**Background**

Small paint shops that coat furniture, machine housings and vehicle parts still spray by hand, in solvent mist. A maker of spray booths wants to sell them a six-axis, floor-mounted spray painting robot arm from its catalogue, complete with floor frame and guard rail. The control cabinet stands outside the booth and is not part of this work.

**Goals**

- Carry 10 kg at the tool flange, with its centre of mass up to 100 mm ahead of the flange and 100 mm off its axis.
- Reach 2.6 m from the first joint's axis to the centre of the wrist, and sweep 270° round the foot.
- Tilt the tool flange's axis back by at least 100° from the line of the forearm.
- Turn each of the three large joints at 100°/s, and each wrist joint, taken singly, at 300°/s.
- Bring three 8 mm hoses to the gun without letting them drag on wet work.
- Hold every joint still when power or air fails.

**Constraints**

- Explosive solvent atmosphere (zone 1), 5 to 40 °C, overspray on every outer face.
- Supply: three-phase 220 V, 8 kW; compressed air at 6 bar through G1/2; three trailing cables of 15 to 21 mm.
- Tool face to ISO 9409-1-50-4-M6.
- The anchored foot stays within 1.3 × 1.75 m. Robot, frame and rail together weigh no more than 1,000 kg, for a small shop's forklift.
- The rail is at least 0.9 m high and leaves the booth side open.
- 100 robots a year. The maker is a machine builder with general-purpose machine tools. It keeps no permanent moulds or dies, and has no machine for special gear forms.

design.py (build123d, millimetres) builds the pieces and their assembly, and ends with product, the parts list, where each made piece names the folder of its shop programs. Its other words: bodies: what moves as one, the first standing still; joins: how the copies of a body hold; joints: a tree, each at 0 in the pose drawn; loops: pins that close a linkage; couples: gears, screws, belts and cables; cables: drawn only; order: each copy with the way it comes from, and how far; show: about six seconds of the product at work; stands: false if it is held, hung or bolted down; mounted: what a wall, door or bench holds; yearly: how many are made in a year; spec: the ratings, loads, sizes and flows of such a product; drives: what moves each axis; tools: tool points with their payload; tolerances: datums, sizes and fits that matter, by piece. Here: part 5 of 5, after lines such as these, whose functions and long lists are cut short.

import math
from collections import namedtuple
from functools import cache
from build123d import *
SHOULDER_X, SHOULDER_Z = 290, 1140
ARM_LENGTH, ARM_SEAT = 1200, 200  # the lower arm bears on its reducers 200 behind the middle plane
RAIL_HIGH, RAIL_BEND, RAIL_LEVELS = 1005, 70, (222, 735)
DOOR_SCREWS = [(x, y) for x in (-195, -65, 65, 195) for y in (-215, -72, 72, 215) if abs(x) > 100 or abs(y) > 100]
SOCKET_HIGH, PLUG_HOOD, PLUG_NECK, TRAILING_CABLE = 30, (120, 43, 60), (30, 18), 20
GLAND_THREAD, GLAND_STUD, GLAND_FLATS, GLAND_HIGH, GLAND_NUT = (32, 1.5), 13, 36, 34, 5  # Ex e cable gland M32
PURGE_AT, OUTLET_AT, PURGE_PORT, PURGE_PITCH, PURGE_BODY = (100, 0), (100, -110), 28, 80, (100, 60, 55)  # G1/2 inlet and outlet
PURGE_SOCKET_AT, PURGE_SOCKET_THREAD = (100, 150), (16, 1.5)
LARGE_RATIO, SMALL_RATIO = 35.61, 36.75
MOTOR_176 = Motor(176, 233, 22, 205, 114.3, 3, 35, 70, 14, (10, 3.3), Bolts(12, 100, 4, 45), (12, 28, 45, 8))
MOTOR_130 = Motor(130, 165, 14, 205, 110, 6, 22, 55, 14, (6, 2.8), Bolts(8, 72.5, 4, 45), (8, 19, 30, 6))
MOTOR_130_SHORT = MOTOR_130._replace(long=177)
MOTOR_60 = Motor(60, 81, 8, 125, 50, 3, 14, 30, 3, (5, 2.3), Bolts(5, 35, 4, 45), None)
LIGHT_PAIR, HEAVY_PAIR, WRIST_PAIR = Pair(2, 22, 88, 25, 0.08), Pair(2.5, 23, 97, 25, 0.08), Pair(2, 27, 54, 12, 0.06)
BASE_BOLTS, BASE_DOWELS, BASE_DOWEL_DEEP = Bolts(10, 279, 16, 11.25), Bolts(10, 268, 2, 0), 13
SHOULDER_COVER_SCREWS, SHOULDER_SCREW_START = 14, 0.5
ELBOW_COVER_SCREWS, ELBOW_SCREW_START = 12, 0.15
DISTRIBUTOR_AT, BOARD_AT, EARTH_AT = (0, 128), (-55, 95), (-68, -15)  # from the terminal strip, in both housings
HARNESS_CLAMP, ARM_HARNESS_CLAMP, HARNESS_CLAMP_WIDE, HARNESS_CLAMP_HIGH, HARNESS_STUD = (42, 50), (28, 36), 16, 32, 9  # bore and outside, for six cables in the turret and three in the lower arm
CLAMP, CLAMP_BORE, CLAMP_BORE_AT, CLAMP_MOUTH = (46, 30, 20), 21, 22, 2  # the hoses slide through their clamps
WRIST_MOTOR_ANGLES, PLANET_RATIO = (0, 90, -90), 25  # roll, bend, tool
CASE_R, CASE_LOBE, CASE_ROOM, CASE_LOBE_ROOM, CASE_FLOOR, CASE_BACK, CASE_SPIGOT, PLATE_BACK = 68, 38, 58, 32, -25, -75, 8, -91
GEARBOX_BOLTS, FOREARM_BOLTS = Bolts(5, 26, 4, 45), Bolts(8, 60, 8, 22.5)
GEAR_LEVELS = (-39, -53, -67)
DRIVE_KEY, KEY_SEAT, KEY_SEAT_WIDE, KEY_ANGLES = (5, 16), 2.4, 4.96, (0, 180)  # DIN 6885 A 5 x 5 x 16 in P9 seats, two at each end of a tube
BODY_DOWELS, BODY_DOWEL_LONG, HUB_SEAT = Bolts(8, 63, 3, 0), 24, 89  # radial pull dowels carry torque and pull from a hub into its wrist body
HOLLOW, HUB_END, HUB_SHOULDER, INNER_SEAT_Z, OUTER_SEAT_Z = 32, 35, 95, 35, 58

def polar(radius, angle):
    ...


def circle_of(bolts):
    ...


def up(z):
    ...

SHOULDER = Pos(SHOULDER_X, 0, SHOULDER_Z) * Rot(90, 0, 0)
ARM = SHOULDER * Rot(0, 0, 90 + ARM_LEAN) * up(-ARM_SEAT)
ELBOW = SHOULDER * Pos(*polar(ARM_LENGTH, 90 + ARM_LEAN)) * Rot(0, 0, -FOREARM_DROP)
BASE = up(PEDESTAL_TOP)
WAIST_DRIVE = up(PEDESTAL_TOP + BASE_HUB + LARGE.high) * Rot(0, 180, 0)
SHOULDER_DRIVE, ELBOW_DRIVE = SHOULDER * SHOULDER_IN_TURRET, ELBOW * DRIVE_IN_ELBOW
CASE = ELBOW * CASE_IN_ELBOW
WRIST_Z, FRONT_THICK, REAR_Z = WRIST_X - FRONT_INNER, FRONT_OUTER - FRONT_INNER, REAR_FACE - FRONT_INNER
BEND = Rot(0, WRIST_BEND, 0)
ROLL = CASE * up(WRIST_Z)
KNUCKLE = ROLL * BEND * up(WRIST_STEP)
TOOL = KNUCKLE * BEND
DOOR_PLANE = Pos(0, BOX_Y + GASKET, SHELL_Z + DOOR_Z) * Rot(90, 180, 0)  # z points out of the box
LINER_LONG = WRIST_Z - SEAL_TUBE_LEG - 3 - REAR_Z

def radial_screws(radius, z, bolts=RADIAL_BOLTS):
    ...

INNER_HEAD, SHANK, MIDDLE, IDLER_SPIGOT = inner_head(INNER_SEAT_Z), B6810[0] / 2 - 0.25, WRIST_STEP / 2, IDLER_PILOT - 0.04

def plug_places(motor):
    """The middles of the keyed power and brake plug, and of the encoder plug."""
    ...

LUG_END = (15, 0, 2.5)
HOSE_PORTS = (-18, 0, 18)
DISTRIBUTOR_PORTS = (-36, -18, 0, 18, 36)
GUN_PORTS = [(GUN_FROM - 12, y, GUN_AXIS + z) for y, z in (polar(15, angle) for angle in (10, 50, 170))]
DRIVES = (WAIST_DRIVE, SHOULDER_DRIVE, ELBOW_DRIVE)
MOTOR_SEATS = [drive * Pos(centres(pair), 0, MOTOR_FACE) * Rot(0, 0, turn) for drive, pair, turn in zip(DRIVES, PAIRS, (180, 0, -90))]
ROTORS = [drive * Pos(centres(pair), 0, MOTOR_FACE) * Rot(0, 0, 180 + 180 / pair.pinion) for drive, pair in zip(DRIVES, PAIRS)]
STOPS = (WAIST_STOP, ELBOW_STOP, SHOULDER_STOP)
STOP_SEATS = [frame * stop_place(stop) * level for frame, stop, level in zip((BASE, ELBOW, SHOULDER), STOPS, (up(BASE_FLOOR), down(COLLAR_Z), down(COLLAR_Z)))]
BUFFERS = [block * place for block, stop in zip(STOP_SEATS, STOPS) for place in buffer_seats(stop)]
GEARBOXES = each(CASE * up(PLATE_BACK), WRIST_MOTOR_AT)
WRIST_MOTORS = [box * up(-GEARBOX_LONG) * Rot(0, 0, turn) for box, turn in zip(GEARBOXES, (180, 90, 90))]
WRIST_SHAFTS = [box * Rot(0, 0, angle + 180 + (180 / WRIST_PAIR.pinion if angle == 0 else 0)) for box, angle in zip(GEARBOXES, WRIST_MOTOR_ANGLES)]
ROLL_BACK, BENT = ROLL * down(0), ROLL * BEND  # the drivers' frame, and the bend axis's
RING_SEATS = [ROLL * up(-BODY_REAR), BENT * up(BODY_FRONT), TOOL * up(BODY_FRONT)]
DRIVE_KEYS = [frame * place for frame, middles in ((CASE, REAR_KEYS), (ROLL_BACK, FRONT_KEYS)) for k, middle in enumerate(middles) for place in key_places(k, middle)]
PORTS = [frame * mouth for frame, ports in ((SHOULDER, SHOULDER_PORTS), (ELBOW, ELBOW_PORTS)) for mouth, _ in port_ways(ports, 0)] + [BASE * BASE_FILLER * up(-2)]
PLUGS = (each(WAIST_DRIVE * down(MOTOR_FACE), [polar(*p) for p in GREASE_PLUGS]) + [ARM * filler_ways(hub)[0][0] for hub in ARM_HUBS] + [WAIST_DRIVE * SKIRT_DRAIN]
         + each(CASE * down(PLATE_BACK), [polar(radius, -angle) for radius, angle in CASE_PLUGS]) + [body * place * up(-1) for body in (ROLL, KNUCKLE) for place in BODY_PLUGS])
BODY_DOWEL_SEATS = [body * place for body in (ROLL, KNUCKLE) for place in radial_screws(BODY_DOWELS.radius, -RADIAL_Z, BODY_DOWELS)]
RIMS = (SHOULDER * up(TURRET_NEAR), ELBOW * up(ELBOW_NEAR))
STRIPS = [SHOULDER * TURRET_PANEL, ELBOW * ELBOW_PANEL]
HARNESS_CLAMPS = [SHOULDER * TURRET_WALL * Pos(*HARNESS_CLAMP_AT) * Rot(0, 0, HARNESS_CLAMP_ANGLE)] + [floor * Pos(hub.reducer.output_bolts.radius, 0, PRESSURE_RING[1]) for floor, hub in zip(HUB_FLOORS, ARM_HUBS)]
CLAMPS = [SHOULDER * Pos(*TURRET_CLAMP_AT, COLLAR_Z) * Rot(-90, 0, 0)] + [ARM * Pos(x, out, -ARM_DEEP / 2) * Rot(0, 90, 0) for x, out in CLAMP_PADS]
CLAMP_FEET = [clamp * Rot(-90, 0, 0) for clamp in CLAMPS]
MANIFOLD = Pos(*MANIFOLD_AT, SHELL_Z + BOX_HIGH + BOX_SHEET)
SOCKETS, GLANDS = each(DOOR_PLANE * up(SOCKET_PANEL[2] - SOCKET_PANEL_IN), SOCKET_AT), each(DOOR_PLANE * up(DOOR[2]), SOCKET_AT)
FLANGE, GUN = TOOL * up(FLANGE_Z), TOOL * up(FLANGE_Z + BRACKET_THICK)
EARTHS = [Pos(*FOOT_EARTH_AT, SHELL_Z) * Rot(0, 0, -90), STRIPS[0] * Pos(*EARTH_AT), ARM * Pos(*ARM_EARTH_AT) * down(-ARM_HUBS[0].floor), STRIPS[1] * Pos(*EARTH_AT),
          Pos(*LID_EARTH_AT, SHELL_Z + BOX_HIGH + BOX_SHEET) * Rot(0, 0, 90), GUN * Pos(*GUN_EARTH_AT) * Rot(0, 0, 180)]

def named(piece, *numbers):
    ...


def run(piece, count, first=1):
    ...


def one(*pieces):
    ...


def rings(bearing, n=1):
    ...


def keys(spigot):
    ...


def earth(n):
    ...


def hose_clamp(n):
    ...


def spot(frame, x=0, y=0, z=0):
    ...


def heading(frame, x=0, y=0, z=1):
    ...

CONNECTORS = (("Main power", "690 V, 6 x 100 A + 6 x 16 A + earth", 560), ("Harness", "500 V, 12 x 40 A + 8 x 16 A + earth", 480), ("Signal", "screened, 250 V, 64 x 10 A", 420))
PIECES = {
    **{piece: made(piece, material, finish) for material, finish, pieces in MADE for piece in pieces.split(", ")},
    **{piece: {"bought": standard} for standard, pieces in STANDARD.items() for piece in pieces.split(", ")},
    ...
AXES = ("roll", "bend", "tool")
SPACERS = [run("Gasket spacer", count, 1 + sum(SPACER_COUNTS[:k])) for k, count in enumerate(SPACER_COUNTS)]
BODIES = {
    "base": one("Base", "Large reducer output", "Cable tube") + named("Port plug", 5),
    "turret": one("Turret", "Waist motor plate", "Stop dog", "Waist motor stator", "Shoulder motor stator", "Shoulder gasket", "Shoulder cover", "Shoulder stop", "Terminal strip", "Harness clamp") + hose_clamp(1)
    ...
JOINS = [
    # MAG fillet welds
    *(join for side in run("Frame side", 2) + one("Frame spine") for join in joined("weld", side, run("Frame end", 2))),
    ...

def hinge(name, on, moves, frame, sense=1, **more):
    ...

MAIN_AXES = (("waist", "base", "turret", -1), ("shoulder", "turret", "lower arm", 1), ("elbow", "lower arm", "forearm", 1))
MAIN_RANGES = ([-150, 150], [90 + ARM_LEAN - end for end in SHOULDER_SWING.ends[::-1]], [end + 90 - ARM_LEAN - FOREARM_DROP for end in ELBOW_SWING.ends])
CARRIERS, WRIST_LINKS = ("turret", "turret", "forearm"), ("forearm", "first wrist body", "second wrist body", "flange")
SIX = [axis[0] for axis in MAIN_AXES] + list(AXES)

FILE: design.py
JOINTS = [
    *(hinge(name, on, moves, drive, sense, range=span) for (name, on, moves, sense), drive, span in zip(MAIN_AXES, DRIVES, MAIN_RANGES)),
    *(hinge(name, on, moves, place, range=[-360, 360], after={other: 0 for other in SIX if other != name})
      for name, on, moves, place in zip(AXES, WRIST_LINKS, WRIST_LINKS[1:], RING_SEATS)),
    *(hinge(f"{name} input", on, f"{name} input", drive, sense) for (name, _, _, sense), on, drive in zip(MAIN_AXES, CARRIERS, DRIVES)),
    *(hinge(f"{name} rotor", on, f"{name} rotor", rotor, sense) for (name, _, _, sense), on, rotor in zip(MAIN_AXES, CARRIERS, ROTORS)),
    hinge("bend shaft", "first wrist body", "bend shaft", ROLL * up(-OUTER_SEAT_Z)),
    hinge("tool shaft", "bend shaft", "tool shaft", ROLL * up(-INNER_SEAT_Z)),
    hinge("bend gear", "forearm", "bend gear", CASE * up(GEAR_LEVELS[0])),
    hinge("tool gear", "forearm", "tool gear", CASE * up(CASE_BACK)),
    hinge("idler", "second wrist body", "idler", BENT * up(MIDDLE)),
    *(hinge(f"{axis} pinion", "forearm", f"{axis} pinion", box) for axis, box in zip(AXES, GEARBOXES)),
    *(hinge(f"{axis} rotor", "forearm", f"{axis} rotor", motor) for axis, motor in zip(AXES, WRIST_MOTORS)),
]
LOOPS = [{"between": [f"{axis} shaft", f"{axis} gear"], "type": "slot", "at": spot(key, z=DRIVE_KEY[0] - 1), "axis": heading(key), "along": heading(CASE)} for axis, key in zip(AXES[1:], DRIVE_KEYS[2::2])]


def couple(follows, drive, ratio, follower, driver, **more):
    return {"follows": follows, "drive": drive, "ratio": ratio, "between": [follower, driver], **more}


COUPLES = [
    couple("waist input", "waist", LARGE_RATIO, "Large reducer input-1", "Large reducer output-1", unit=True),
    couple("shoulder input", "shoulder", -LARGE_RATIO, "Large reducer input-2", "Large reducer output-2", unit=True),
    couple("elbow input", "elbow", SMALL_RATIO, "Small reducer input-1", "Small reducer output-1", unit=True),
    couple("waist rotor", "waist input", -LIGHT_PAIR.wheel / LIGHT_PAIR.pinion, "Motor pinion-1", "Centre gear-1"),
    couple("shoulder rotor", "shoulder input", -HEAVY_PAIR.wheel / HEAVY_PAIR.pinion, "Shoulder pinion-1", "Shoulder gear-1"),
    couple("elbow rotor", "elbow input", -LIGHT_PAIR.wheel / LIGHT_PAIR.pinion, "Motor pinion-2", "Centre gear-2"),
    couple("bend shaft", "bend", 1, "Bend driver-1", "Bend bevel-1"),
    couple("idler", "tool", 1, "Front idler-1", "Flange bevel-1"),
    couple("tool shaft", "idler", 1, "Tool driver-1", "Rear idler-1"),
    *(couple(f"{axis} pinion", shaft, -WRIST_PAIR.wheel / WRIST_PAIR.pinion, f"{axis.title()} pinion-1", f"{axis.title()} gear-1") for axis, shaft in zip(AXES, ("roll", "bend gear", "tool gear"))),
    *(couple(f"{axis} rotor", f"{axis} pinion", PLANET_RATIO, f"Gearbox input-{k + 1}", f"Gearbox output-{k + 1}", unit=True) for k, axis in enumerate(AXES)),
]


def drive(joint, motor, n, rated, peak, speed, **more):
    return {"joint": joint, "by": [f"{motor} motor stator-{n}", f"{motor} motor rotor-{n}"], "rated": rated, "peak": peak, "speed": speed, "brake": True, **more}


def put(names, frame=Location(), travel=80, way=(0, 0, 1), **more):
    return {"put": names, "from": heading(frame, *way), "travel": travel, **more}


def group(name, first, *steps):
    return {"group": name, "steps": [{"put": first}, *steps]}


BACK = (0, 0, -1)


def motor_group(joint, k, *on_shaft_end):
    return group(f"{joint.lower()} motor", one(f"{joint} motor stator", f"{joint} motor rotor"), *(put([copy], DRIVES[k]) for copy in on_shaft_end))


def reducer_group(joint, k, size, n, gear):
    return group(f"{joint} reducer", [f"{size} reducer {part}-{n}" for part in ("case", "output", "input")], put([gear], DRIVES[k], 40, BACK), put(run("Gear screw", 6, 6 * k + 1), DRIVES[k], 40, BACK))


def cable_tube_steps(k, tube):
    return [put([tube], DRIVES[k], 190), put(run("Tube screw", 4, 4 * k + 1), DRIVES[k], 30)]


def key_steps(spigot):
    return [put([key], DRIVE_KEYS[2 * spigot + n], 25) for n, key in enumerate(keys(spigot))]


def plug_steps(*numbers):
    return [put(named("Grease plug", n), PLUGS[n - 1], 20) for n in numbers]


def port_steps(*numbers):
    return [put(named("Port plug", n), PORTS[n - 1], 25) for n in numbers]


def earth_steps(n):
    return [put([copy], EARTHS[n - 1], 30) for copy in earth(n)]


def stop_steps(joint, k, buffers, screwed_from=(0, 0, 1), *dowels):
    block = group(f"{joint.lower()} stop", one(f"{joint} stop"), *dowels, *(put([copy], place, 25) for copy, place in zip(buffers, BUFFERS[2 * k:])))
    return [block, put([f"@{joint.lower()} stop"], STOP_SEATS[k], 120), put(run(f"{joint} stop screw", len(STOPS[k].holes)), STOP_SEATS[k], 120, screwed_from)]


def closing_steps(k, joint, strip, count):
    rim = RIMS[k]
    inside = (one(strip) + named("Encoder distributor", k + 1), run("Strip screw", 4, 4 * k + 1), run("Board spacer", 4, 4 * k + 1), named("Junction board", k + 1), run("Board screw", 4, 4 * k + 1))
    return [*(put(names, rim, 220) for names in inside), *earth_steps(2 * k + 2),
            put(one(f"{joint} gasket"), rim), put(SPACERS[k + 1], rim), put(one(f"{joint} cover"), rim, 150), put(run(f"{joint} cover screw", count), rim, 120)]


def ring_steps(k):
    place = RING_SEATS[k]
    return [group(f"clamp ring {k + 1}", named("Clamp ring", k + 1), put(named("Wrist seal", k + 1), place, 15)), put([f"@clamp ring {k + 1}"], place), put(run("Ring screw", 6, 6 * k + 1), place, 30)]


def body_steps(k, frame):
    return [group(f"sealing tube {k + 1}", named("Sealing tube", k + 1), put(named("Rotary seal", 2 * k + 1), frame, 12, BACK), put(named("Rotary seal", 2 * k + 2), frame * BEND, 12)),
            group(f"wrist body {k + 1}", named("Wrist body", k + 1), put(named("Wear sleeve", k + 1), frame, 20, BACK), *plug_steps(2 * k + 8, 2 * k + 9)),
            put([f"@sealing tube {k + 1}"], frame, 40), put([f"@wrist body {k + 1}"], frame, 120),
            *(put(named("Body screw", 4 * k + n + 1), frame * place, 35) for n, place in enumerate(radial_screws(0, 0))),
            *(put(named("Body dowel", 3 * k + n + 1), BODY_DOWEL_SEATS[3 * k + n], 35) for n in range(BODY_DOWELS.count))]


def sideways_steps(piece, bolts, frame, lift, aside):
    """Each screw of a circle is brought in from outside, and then lowered into its hole."""
    return [{"put": named(piece, k + 1), "path": [[lift * v for v in heading(frame)], [aside * v for v in heading(frame, x, y, 0)]]} for k, (x, y) in enumerate(circle_of(bolts))]


def panel_steps(hoop_copy, posts, rails, first, count):
    """A panel is welded on a table: its members slide in from the hoop's open side."""
    members = (posts + run("Upper baluster", count, first), rails[1::2], run("Lower baluster", count, first), rails[::2])
    return [group(hoop_copy.lower(), [hoop_copy], *(put(names, travel=RAIL_HIGH + 20, way=BACK) for names in members)), put([f"@{hoop_copy.lower()}"], travel=RAIL_HIGH + 20)]


# In service the mounting screws and the grease plugs of the three main axes are reached from outside; motors, strips and boards under the two large covers. The waist's motor is unscrewed with a long key from above its body,
# lifted, drawn forward and tipped out through the opening. The hoses are drawn through with all covers on.
ORDER = [
    {"put": run("Frame side", 2)}, put(run("Frame end", 2)), put(one("Frame spine")), put(run("Anchor tab", 6)), put(run("Riser end", 2)), put(run("Bearer", 2) + one("Riser side")), put(one("Deck")),
    # the waist is built on the upturned turret
    motor_group("Waist", 0, "Motor pinion-1", "Pinion washer-1", "Pinion screw-1"),
    group("waist drive", one("Waist motor plate"), put(one("Tube seal")), put(run("Grease plug", 2), travel=20), put(["@waist motor"]), put(run("Motor screw", 4), travel=220)),
    reducer_group("waist", 0, "Large", 1, "Centre gear-1"),
    group("base", one("Base"), *port_steps(5), *stop_steps("Waist", 0, run("Crush buffer", 2), BACK, put(one("Shear dowel"), way=BACK)), put(one("Waist seal"))),
    group("stop dog", one("Stop dog"), put(named("Shear dowel", 2))),
    group("waist", one("Turret"), *plug_steps(5), *port_steps(1, 2), put(["@waist drive"], WAIST_DRIVE, 320), put(run("Waist plate screw", 6), WAIST_DRIVE, 130), put(["@waist reducer"], WAIST_DRIVE), put(run("Waist case screw", 12), WAIST_DRIVE),
          put(["@stop dog"], WAIST_DRIVE), put(run("Dog screw", 4), WAIST_DRIVE), *cable_tube_steps(0, "Cable tube-1"),
          put(["@base"], WAIST_DRIVE, 150), put(run("Waist output screw", 12), WAIST_DRIVE)),
    group("pedestal", one("Foot plate"), *(put(one(piece)) for piece in ("Pedestal floor", "Pedestal shell", "Pedestal ring", "Socket panel")), put(one("Box wall"), DOOR_PLANE, 450), put(one("Box lid"), DOOR_PLANE, 450),
          put(one("Hose manifold")), put(run("Manifold screw", 2)), *({"put": [copy], "path": [[0, 0, 130], [0, 220, 0]]} for copy in earth(1)), *earth_steps(5), put(run("Base dowel", 2))),
    # the mounting screws are driven from above; a quarter turn of the waist frees those under the shoulder
    put(["@pedestal"]), put(run("Foot washer", 8)), put(run("Foot bolt", 8)), put(["@waist"]), *sideways_steps("Base screw", BASE_BOLTS, BASE, 60, 350),
    # shoulder and lower arm
    reducer_group("shoulder", 1, "Large", 2, "Shoulder gear-1"), put(["@shoulder reducer"], SHOULDER_DRIVE, 160), put(run("Shoulder case screw", 16), SHOULDER_DRIVE, 110),
    put(named("Tube seal", 2), SHOULDER, 200), *cable_tube_steps(1, "Cable tube-2"),
    motor_group("Shoulder", 1, "Shoulder pinion-1", "Shoulder pinion washer-1", "Shoulder pinion screw-1"),
    put(["@shoulder motor"], SHOULDER, 280), put(run("Shoulder motor screw", 4), SHOULDER, 220), *stop_steps("Shoulder", 2, run("Shoulder buffer", 2)),
    group("lower arm", one("Lower arm"), *plug_steps(3, 4)), put(["@lower arm"], SHOULDER_DRIVE), put(one("Large pressure ring"), SHOULDER_DRIVE, 110), put(run("Shoulder output screw", 12), SHOULDER_DRIVE, 160),
    # the wrist's three drives are built on a bench
    group("roll gear", one("Roll gear"), put(rings("Roll gear bearing"), CASE), *key_steps(0)), group("bend gear", one("Bend gear"), put(rings("Bend gear bearing"), CASE, 90), *key_steps(1)),
    group("tool gear", one("Tool gear"), put(rings("Tool bearing"), CASE, 110), put(rings("Tool bearing", 2), CASE, 20, BACK), *key_steps(2)),

    group("wrist motors", one("Wrist motor plate"), put(one("Liner O-ring"), CASE, 20), put(one("Wave spring"), CASE, 20), *plug_steps(6, 7),
          *(put([f"Gearbox {part}-{n}" for part in ("case", "output", "input")], CASE, 50, BACK) for n in (1, 2, 3)), put(run("Gearbox screw", 12), CASE, 40),
          put(one("Roll pinion", "Bend pinion", "Tool pinion"), CASE), *(put(named("Wrist set screw", k + 1), shaft, 15, (0, 1, 0)) for k, shaft in enumerate(WRIST_SHAFTS)), *(put(rings("Pinion bearing", n), CASE, 20) for n in (1, 2)),
          *(put([f"Wrist motor {part}-{n}" for part in ("stator", "rotor")], CASE, 50, BACK) for n in (1, 2, 3)), put(run("Wrist motor screw", 12), CASE, 140, BACK)),
    group("wrist drive", one("Gear case"), put(run("Case dowel", 2), CASE, 20, BACK), *(put([f"@{axis} gear"], CASE, 140, BACK) for axis in AXES), put(["@wrist motors"], CASE, 70, BACK), put(run("Case screw", 5), CASE, 240, BACK)),
    group("forearm", one("Forearm root"), put(one("Forearm tube"), CASE), put(one("Forearm nose"), CASE)),
    reducer_group("elbow", 2, "Small", 1, "Centre gear-2"), motor_group("Elbow", 2, "Motor pinion-2", "Pinion washer-2", "Pinion screw-2"),
    group("elbow", one("Elbow housing"), put(["@elbow reducer"], ELBOW_DRIVE, 130), put(run("Elbow case screw", 12), ELBOW_DRIVE, 90), put(named("Tube seal", 3), ELBOW, 170), *port_steps(3, 4), *cable_tube_steps(2, "Elbow cable tube-1"),
          *stop_steps("Elbow", 1, run("Buffer", 2)), {"put": ["@wrist drive"], "path": [[far * v for v in heading(ELBOW, *way)] for far, way in zip((33, 15, 22, 225), ((-1, 0, 0), (0, 0, 1)) * 2)]},
          put(["@forearm"], CASE), *sideways_steps("Forearm screw", FOREARM_BOLTS, CASE, 140, 40), put(["@elbow motor"], ELBOW, 230), put(run("Motor screw", 4, 5), ELBOW, 200)),
    put(["@elbow"], ELBOW), put(one("Small pressure ring"), ELBOW_DRIVE, 110), put(run("Elbow output screw", 8), ELBOW_DRIVE, 160),
    # the tubes are bonded to the roll hub and its two shafts on a bench, where they cure in line between centres, and the whole is lowered into the upright forearm; from there the wrist is built outward
    group("tool shaft", one("Tool driver"), put(one("Liner seal O-ring"), ROLL, 40), put(one("Liner seal"), ROLL, 40), put(one("Driver shim"), ROLL_BACK, 120), put(rings("Tool bearing", 3), ROLL_BACK, 120)),
    group("roll hub", one("Roll hub"), *(put(names, ROLL, 50) for names in (rings("Wrist bearing"), one("Bearing nut"), rings("Bend driver bearing"), one("Hub ring"), one("Bend shim"))),
          put(one("Bend driver"), ROLL, 110), put(one("Driver nut"), ROLL_BACK, 70), put(["@tool shaft"], ROLL, 140), *(put(names, ROLL_BACK, 40) for names in (rings("Tail bearing"), one("Tail shim"), one("Driver snap ring"))),
          *key_steps(3), *key_steps(4), *key_steps(5), *(put(one(f"{axis.title()} tube"), ROLL_BACK, 1260) for axis in AXES[::-1])),
    put(["@roll hub"], ROLL, 1260), *ring_steps(0), group("liner", one("Hose liner"), put(one("Hose bush"), CASE, 40, BACK)),
    put(["@liner"], CASE, LINER_LONG + 20, BACK), put(run("Bush screw", 3), CASE, 30, BACK), *body_steps(0, ROLL),
    group("rear idler", one("Rear idler"), put(rings("Tool bearing", 4), BENT, 30)), group("front idler", one("Front idler"), put(rings("Tool bearing", 5), BENT, 30, BACK)),
    group("bend hub", one("Bend bevel"), put(rings("Wrist bearing", 2), BENT, 50), put(named("Bearing nut", 2), BENT, 50),
          put(["@rear idler"], BENT, 50, BACK), put(["@front idler"], BENT, 40), put(run("Idler dowel", 3), BENT, 55), put(run("Idler screw", 6), BENT, 55)),
    put(one("Wrist shim"), BENT, 30), put(["@bend hub"], BENT, 60), *ring_steps(1), *body_steps(1, KNUCKLE),
    group("flange hub", one("Flange bevel"), put(rings("Wrist bearing", 3), TOOL, 20)), put(named("Wrist shim", 2), TOOL, 30), put(["@flange hub"], TOOL, 60), *ring_steps(2),
    put(one("Tool flange"), TOOL, 30), put(run("Flange screw", 6), TOOL, 50), put(one("Tool dowel"), TOOL, 20), {"put": one("Nose sleeve") + run("Wrist sleeve", 2), "in_place": "tied"},
    group("gun", one("Gun bracket"), *earth_steps(6), put(one("Spray gun", "Air cap"), TOOL), put(run("Gun screw", 2), TOOL, 40, BACK)), put(["@gun"], TOOL, 30), put(run("Bracket screw", 4), TOOL, 70),
    # the harness is drawn in, and the covers are closed
    *(put([copy], place, 220) for copy, place in zip(one("Harness clamp") + run("Arm harness clamp", 2), HARNESS_CLAMPS)),
    *closing_steps(0, "Shoulder", "Terminal strip", SHOULDER_COVER_SCREWS), *closing_steps(1, "Elbow", "Elbow terminal strip", ELBOW_COVER_SCREWS),
    *earth_steps(3), put(one("Large arm gasket", "Small arm gasket"), SHOULDER_DRIVE), put(SPACERS[3], SHOULDER_DRIVE), put(one("Large arm cover", "Small arm cover"), SHOULDER_DRIVE), put(run("Arm cover screw", 14), SHOULDER_DRIVE),
    *(put([copy], foot, 60) for k, foot in enumerate(CLAMP_FEET) for copy in hose_clamp(k + 1)),
    # the trailing cables are led through the slack glands and plugged in; the plate is then slid home along them, and the glands are tightened
    *(put(names, DOOR_PLANE, 230) for names in ([f"{line} socket-1" for line, *_ in CONNECTORS], run("Socket screw", 12), [f"{line} plug-1" for line, *_ in CONNECTORS])),
    group("connector plate", one("Connector plate"), put(run("Cable gland", 3) + one("Purge socket"), DOOR_PLANE), put(run("Gland nut", 3), DOOR_PLANE, 40, BACK),
          put(one("Purge unit", "Purge outlet"), DOOR_PLANE, 40, BACK), put(run("Purge screw", 4), DOOR_PLANE)),
    put(one("Connector gasket"), DOOR_PLANE), put(SPACERS[0], DOOR_PLANE), put(["@connector plate"], DOOR_PLANE), put(run("Door screw", len(DOOR_SCREWS)), DOOR_PLANE),
    *panel_steps("Front hoop-1", one("Rail post"), run("Middle bar", 4), 1, 4),
    *panel_steps("Side hoop-1", named("Rail post", 2), run("Short bar", 2) + run("Long bar", 2), 5, 2),
    *panel_steps("Rear hoop-1", [], run("Middle bar", 2, 5), 7, 1),
]


def via(body, frame, *points):
    """Points of a cable on one body: x, y, z in the frame, and its direction where that is fixed."""
    return [(body, Vector(*spot(frame, *p[:3])), Vector(*heading(frame, *p[3:])) if p[3:] else None) for p in points]


def directed(*stretches):
    """The points of the stretches, each with a direction."""
    points = [point for stretch in stretches for point in stretch]
    return [(body, at, way or ((at - points[k - 1][1]).normalized() + (points[k + 1][1] - at).normalized()).normalized()) for k, (body, at, way) in enumerate(points)]


def cable(d, finish, *stretches):
    return {"d": d, "finish": finish, "through": [[body, [round(v, 2) for v in at], [round(v, 4) for v in way]] for body, at, way in directed(*stretches)]}


def clamped(body, k, sense=1):
    return via(body, HARNESS_CLAMPS[k], *((end * sense * HARNESS_CLAMP_WIDE / 2, 0, HARNESS_CLAMP_HIGH, sense, 0, 0) for end in (-1, 1)))


# The middle line of the harness. It is laid without twist at the middle of each range, and lies loose between the sockets, its three clamps and the elbow's strip:
# 1.3 m take the waist's 150 degrees each way, and 0.6 m each the 85 degrees of shoulder and elbow. Its cables are rated for 180 degrees a metre, and run in a braided sleeve
TO_TURRET = via("base", Location(), (0, 140, 410, 0, -1, 0), (0, 0, 560, 0, 0, 1)) + via("turret", SHOULDER, (-SHOULDER_X, -50, 0, 0, 1, 0)) + clamped("turret", 0)
TO_ELBOW = (TO_TURRET + via("turret", SHOULDER, (-35, 130, 60), (-3, 40, 90), (0, 0, 35, 0, 0, -1)) + via("lower arm", ARM, (0, 0, 10, 0, 0, -1), (80, 0, -68, 1, 0, 0))
            + clamped("lower arm", 1) + clamped("lower arm", 2, -1) + via("lower arm", ARM, (ARM_LENGTH, 0, 10, 0, 0, 1)) + via("forearm", ELBOW, (0, 0, 0, 0, 0, 1)))
LANES = [polar(15.5 if k % 2 else 9.6, 60 * k) for k in range(6)]  # three thick cables, and three thin ones between them
ARM_LANES = {0: polar(5.4, -60), 1: polar(8.4, 83), 3: polar(8.4, 157)}  # the three that go on through the lower arm close up


def trunk(start, lane, line):
    """From the pedestal's box along the harness, in which a cable keeps its lane."""
    points, side, before = via("base", start, (0, 0, 0, *BACK), (0, 0, -45, *BACK)), Vector(1, 0, 0), line[0][2]
    for body, at, way in directed(line):
        side, before = side - (before + way) * side.dot(way) / (1 + before.dot(way)), way
        x, y = (ARM_LANES if body == "lower arm" else LANES)[lane]
        points.append((body, at + side * x + way.cross(side) * y, way))
    return points


def contact(k, x):
    return SOCKETS[k] * Pos(x, 0, -14)


def terminal(y, z=18):
    return (18, y, z, -1, 0, 0)


def port(k):
    return terminal(DISTRIBUTOR_AT[1] + DISTRIBUTOR_PORTS[k])


def plug(body, seat_frame, motor, k, way):
    """The mouth of a motor's power plug (0) or encoder plug (1), and the direction in which the lead leaves it."""
    mouth = [v * motor.square * 0.1 for v in way]
    return via(body, seat_frame * plug_places(motor)[k], (*mouth, *way))


POWER, SIGNAL, SAFE, AIR, EARTH = "orange rubber", "black rubber", "blue rubber", "blue plastic", "green plastic"
TURRET_LEADS = [  # diameter, sheath, where it comes from, where it ends on the strip or the distributor, and its way there
    (17, POWER, trunk(contact(0, -25), 4, TO_TURRET), terminal(-40), [(-35, 150, -15)]),
    (15, POWER, trunk(contact(0, 25), 2, TO_TURRET), terminal(-22), [(-10, 125, -30)]),
    (10, SIGNAL, trunk(contact(2, -40), 5, TO_TURRET), port(0), [(-50, 100, 35), (5, 65, 25), (40, -10, -5)]),
    (15, POWER, plug("turret", MOTOR_SEATS[0], MOTOR_130, 0, (1, 0, 0)), terminal(-2), [(-295, -80, 65), (-230, 20, 30), (-95, 65, 5)]),
    (17, POWER, plug("turret", MOTOR_SEATS[1], MOTOR_176, 0, (-1, 0, 0)), terminal(20), [(-60, 65, 40)]),
    (7, SIGNAL, plug("turret", MOTOR_SEATS[0], MOTOR_130, 1, (1, 0, 0)), port(4), [(-290, -110, 55), (-180, -175, 30), (0, -120, -10)]),
    (7, SIGNAL, plug("turret", MOTOR_SEATS[1], MOTOR_176, 1, (-1, 0, 0)), port(3), [(-70, 0, 145), (-20, -60, 80), (20, -76, 0)]),
]
ELBOW_LEADS = [
    (16, POWER, trunk(contact(1, 30), 0, TO_ELBOW), terminal(40), [(-35, 15, 75), (-110, 30, 105)]),
    (10, SIGNAL, trunk(contact(2, 25), 1, TO_ELBOW), port(0), [(-15, 45, 75), (-90, 55, 90)]),
    (11, POWER, plug("forearm", MOTOR_SEATS[2], MOTOR_130_SHORT, 0, BACK), terminal(-36), [(-175, -75, 85)]),
    (7, SIGNAL, plug("forearm", MOTOR_SEATS[2], MOTOR_130_SHORT, 1, (-1, 0, 0)), port(1), [(-165, 10, 125), (-180, 70, 118)]),
    (7, POWER, plug("forearm", WRIST_MOTORS[0], MOTOR_60, 0, BACK), terminal(24), [(-150, 50, 50), (-185, 10, 85)]),
    (7, POWER, plug("forearm", WRIST_MOTORS[1], MOTOR_60, 0, BACK), terminal(-8), [(-160, 190, -60), (-185, 15, 35), (-185, -20, 80)]),
    (7, POWER, plug("forearm", WRIST_MOTORS[2], MOTOR_60, 0, BACK), terminal(8), [(-185, 190, 90), (-185, 35, 60), (-190, -5, 90)]),
    (6, SIGNAL, plug("forearm", WRIST_MOTORS[0], MOTOR_60, 1, BACK), port(2), [(-170, 75, 35), (-190, 95, 90)]),
    (6, SIGNAL, plug("forearm", WRIST_MOTORS[1], MOTOR_60, 1, BACK), port(3), [(-195, 140, -30), (-180, 120, 40)]),
    (6, SIGNAL, plug("forearm", WRIST_MOTORS[2], MOTOR_60, 1, BACK), port(4), [(-180, 155, 90)]),
]
PANEL_LEADS = [  # in both housings: the brake lines to the board and back, the backup cell, and the housing's earth
    (6, SIGNAL, [(-18, 26, 24, -1, 0, 0), (-58.5, 80, 24, 0, 1, 0)]), (6, SIGNAL, [(-18, 12, 24, -1, 0, 0), (-77.5, 80, 24, 0, 1, 0)]),
    (4, SAFE, [(-18, DISTRIBUTOR_AT[1] + DISTRIBUTOR_PORTS[-1], 18, -1, 0, 0), (-57, 133, 18, 0, -1, 0)]), (4, EARTH, [(-18, EARTH_AT[1], 10, -1, 0, 0), (EARTH_AT[0] + LUG_END[0], EARTH_AT[1], LUG_END[2], -1, 0, 0)]),
]
PURGE_PIPE_END = (-230, 75, 40)  # open, behind the wrist motors
HOSE_LOOP = [(-240, 440, 850, -1, 0, 0), (-345, 460, 700), (-370, 450, 380), (-420, 365, 270, -0.4, -1, 0), (-445, 275, 400), (-375, 255, 760), (-185, 245, 935)]  # 1.9 m: slack for the three main axes


def to_gun(x, y):
    """Up the back of the robot, and through the liner and the wrist."""
    bore = (CLAMP_BORE_AT + x, CLAMP[1] / 2 + y)
    through = lambda body, clamp: via(body, clamp, (*bore, -15, 0, 0, 1), (*bore, 15, 0, 0, 1))
    return (via("base", Pos(x, y, x - y), *HOSE_LOOP) + through("turret", CLAMPS[0]) + via("turret", SHOULDER, (x - 290, 70, y - 310)) + through("lower arm", CLAMPS[1]) + through("lower arm", CLAMPS[2])
            + via("forearm", ELBOW, (x - 190, y - 175, -240), (x - 330, y - 60, -185), (x - 385, y + 45, -110), (x - 420, y + 125, -35))
            + via("forearm", CASE, (x, y, REAR_Z - 12, 0, 0, 1), (x, y, WRIST_Z - 600, 0, 0, 1)) + via("first wrist body", ROLL, (x, y, -20, 0, 0, 1)) + via("first wrist body", BENT, (x, y, 20, 0, 0, 1))
            + via("second wrist body", KNUCKLE, (x, y, -20, 0, 0, 1)) + via("second wrist body", TOOL, (x, y, 20, 0, 0, 1)) + via("flange", GUN, (x, y, 5, 0, 0, 1)))


def hose(k):
    (x, y), (_, side, high) = polar(5, 120 * k + 90), GUN_PORTS[k]
    return cable(8, ("dark grey plastic", "#c9cccc plastic", "dark grey plastic")[k], via("base", MANIFOLD, (HOSE_PORTS[k], 0, 42, 0, 0, 1)), to_gun(x, y),
                 via("flange", GUN, (x - 28, y, 62), (x - 85, y, 78), (x - 125, y + 5, 38), (x - 95, side * 1.5, y + 2), (-20, side * 1.4 + 4, high - 4), (*GUN_PORTS[k], 1, 0, 0)))


# The cabinet outside the booth holds the breakers, the six drives with their overload trips and safety-rated axis limits, the purge timer with its barriers, and the two-channel stop chain.
# A stop button, the gate switch or lost purge pressure is a stop of category 1: the drives brake, the brakes close, and then the contactors drop.
# Its three trailing cables enter the pedestal's box through Ex e glands, and are plugged in inside, in the purged space; they are drawn as far as the glands
# Without purge pressure the cabinet cuts every pole of motor power, brakes and encoders. Loosening the connector plate lets that pressure go, so no plug can be reached while it is live.
# Rails: motor power 3 x 220 V from the drives (peak: waist 45 A, shoulder 64 A, elbow 30 A, each wrist motor 8 A; lasting a third of that);
#   brakes 24 V 5 A, from a relay for each axis; with the purge good and the drives off, a hold-to-run button for each axis opens that brake alone;
#   encoders 5 V 1 A from the drives, 3.6 V backup from the cell on each board, limited to 17 mA; purge valve and switches intrinsically safe (Ex ia), from the barriers.
# Main power socket (100 A) -> 15 mm trunk (4 mm2) and 17 mm trunk (6 mm2) -> turret strip (76 A, 14 of 16 poles) -> power plugs of the waist and shoulder motors (phases, earth, brake).
# Harness socket (40 A) -> 16 mm trunk (2.5 and 0.75 mm2) -> elbow strip (32 A, 28 of 32 poles) -> power plugs of the elbow motor and the three wrist motors (phases, earth, brake).
# Each brake has its own pair of cores, and passes its own fuse and 33 V suppressor: strip -> junction board -> strip.
# Signal socket -> two 10 mm screened trunks -> the encoder distributors in turret and elbow -> the six encoder plugs; each board's cell -> its distributor.
# Purge socket -> blue leads -> purge unit (valve, pressure switch) and outlet (flow switch). These and the cells are all that is live before the purge has run.
# Earth: main power socket -> foot plate; turret strip -> turret and lower arm; elbow strip -> elbow housing; box lid -> along the hoses -> gun bracket.
# Purge air: unit -> 10 mm pipe -> elbow housing -> lower arm -> turret -> pedestal -> outlet valve, which keeps 5 mbar inside.
# Liquid gasket on the faces of base, reducers, motors, gear case, hose bush, wrist hubs and idler halves is not drawn
CABLES = [
    *(cable(TRAILING_CABLE, finish, via("base", gland, (0, 0, GLAND_HIGH, *BACK)), via("base", socket, (0, 0, SOCKET_HIGH + PLUG_HOOD[2] + PLUG_NECK[1], *BACK)))
      for gland, socket, finish in zip(GLANDS, SOCKETS, (POWER, POWER, SIGNAL))),
    *(cable(d, finish, start, via(body, frame, *way), via(body, strip, end))
      for body, frame, strip, leads in zip(CARRIERS[1:], (SHOULDER, ELBOW), STRIPS, (TURRET_LEADS, ELBOW_LEADS)) for d, finish, start, end, way in leads),
    *(cable(d, finish, via(body, strip, *way)) for body, strip in zip(CARRIERS[1:], STRIPS) for d, finish, way in PANEL_LEADS),
    cable(10, AIR, trunk(DOOR_PLANE * Pos(*PURGE_AT, -PURGE_BODY[2]), 3, TO_ELBOW), via("forearm", ELBOW, (-60, 35, 60), (-145, 60, 55), (*PURGE_PIPE_END, -1, 0, -0.3))),
    cable(5, SAFE, via("base", DOOR_PLANE, (PURGE_SOCKET_AT[0] - 3, PURGE_SOCKET_AT[1], -6, *BACK), (85, 105, -90), (PURGE_AT[0] - 25, 55, -46, 0, 0, 1))),
    cable(5, SAFE, via("base", DOOR_PLANE, (PURGE_SOCKET_AT[0] + 3, PURGE_SOCKET_AT[1], -6, *BACK), (160, 90, -60), (190, -60, -40), (OUTLET_AT[0] + PURGE_BODY[0] / 2, OUTLET_AT[1], -35, -1, 0, 0))),
    cable(5, EARTH, via("base", contact(0, 0), (0, 0, 0, *BACK), (20, 13, -22), (75, 0, -35)), via("base", EARTHS[0], (70, 10, 40), (*LUG_END, -1, 0, 0))),
    cable(4, EARTH, via("turret", STRIPS[0], (18, 42, 28, 1, 0, 0)), via("turret", SHOULDER, (45, 5, -5), (15, -15, -45, *BACK)),
          via("lower arm", ARM, (-14, -12, -5, *BACK), (-45, -5, -50, -1, 0, 0)), via("lower arm", EARTHS[2], (*LUG_END, -1, 0, -0.7))),
    cable(4, EARTH, via("base", EARTHS[4], (*LUG_END, 1, 0, 0), (50, 0, 50)), to_gun(*polar(7.5, 150)), via("flange", EARTHS[5], (5, 0, 38), (45, 0, 40), (52, 0, 10), (*LUG_END, -1, 0, 0))),
    *(hose(k) for k in range(3)),
]

# Their pin holes are reamed through both; gear case and motor plate are lined up for it on a mandrel through their bearing seats
PAIRED = [["Wrist body", "Roll hub"], ["Wrist body", "Bend bevel"], ["Rear idler", "Front idler"], ["Gear case", "Wrist motor plate"]]

PAINTING = [  # the six axes, and seconds: two strokes across the work, one over its top, and home
    (20, 35, -35, 45, -90, 0, 1.3), (-25, 35, -35, 45, -90, 90, 1.1), (-25, 55, -35, 180, -180, 90, 0.8),
    (25, 55, -35, 180, -180, -90, 1.1), (-10, 65, -95, -180, -180, -90, 1.2), (0, 0, 0, 0, 0, 0, 1.5),
]

product = {
    "name": "Six-axis spray painting robot arm",
    "yearly": 100,
    "pieces": PIECES,
    "bodies": BODIES,
    "joins": JOINS,
    "joints": JOINTS,
    "loops": LOOPS,
    "couples": COUPLES,
    "drives": [
        drive("waist", "Waist", 1, 1800, 5350, 120), drive("shoulder", "Shoulder", 1, 3100, 7800, 110), drive("elbow", "Elbow", 1, 1150, 2900, 120),
        drive("roll", "Wrist", 1, 54, 120, 360), drive("bend", "Wrist", 2, 50, 120, 360, **{"with": "roll"}),
        drive("tool", "Wrist", 3, 20, 55, 450, **{"with": "bend"}),  # its motor turns with the roll as well as with the bend
    ],
    "tools": [{"on": "Tool flange-1", "at": spot(FLANGE), "payload_kg": 10}],
    "tolerances": {"together": PAIRED},
    "cables": CABLES,
    "order": ORDER,
    "show": [{"move": dict(zip(SIX, pose)), "seconds": seconds} for *pose, seconds in PAINTING],
    "stands": False,
    # The tabs take M20 floor anchors; the rail's legs stand on pins in the floor. Anchors and pins belong to the building
    "mounted": run("Anchor tab", 6) + one("Front hoop", "Side hoop", "Rear hoop") + run("Rail post", 2),
    "spec": {"grams": 580000 + 190000, "volts": 220, "watts": 8000,
             "flows": [{"of": "air", "bar": 0.005, "in": spot(ELBOW, *PURGE_PIPE_END), "out": spot(DOOR_PLANE, *OUTLET_AT, 15), "bore": 8}]},
}
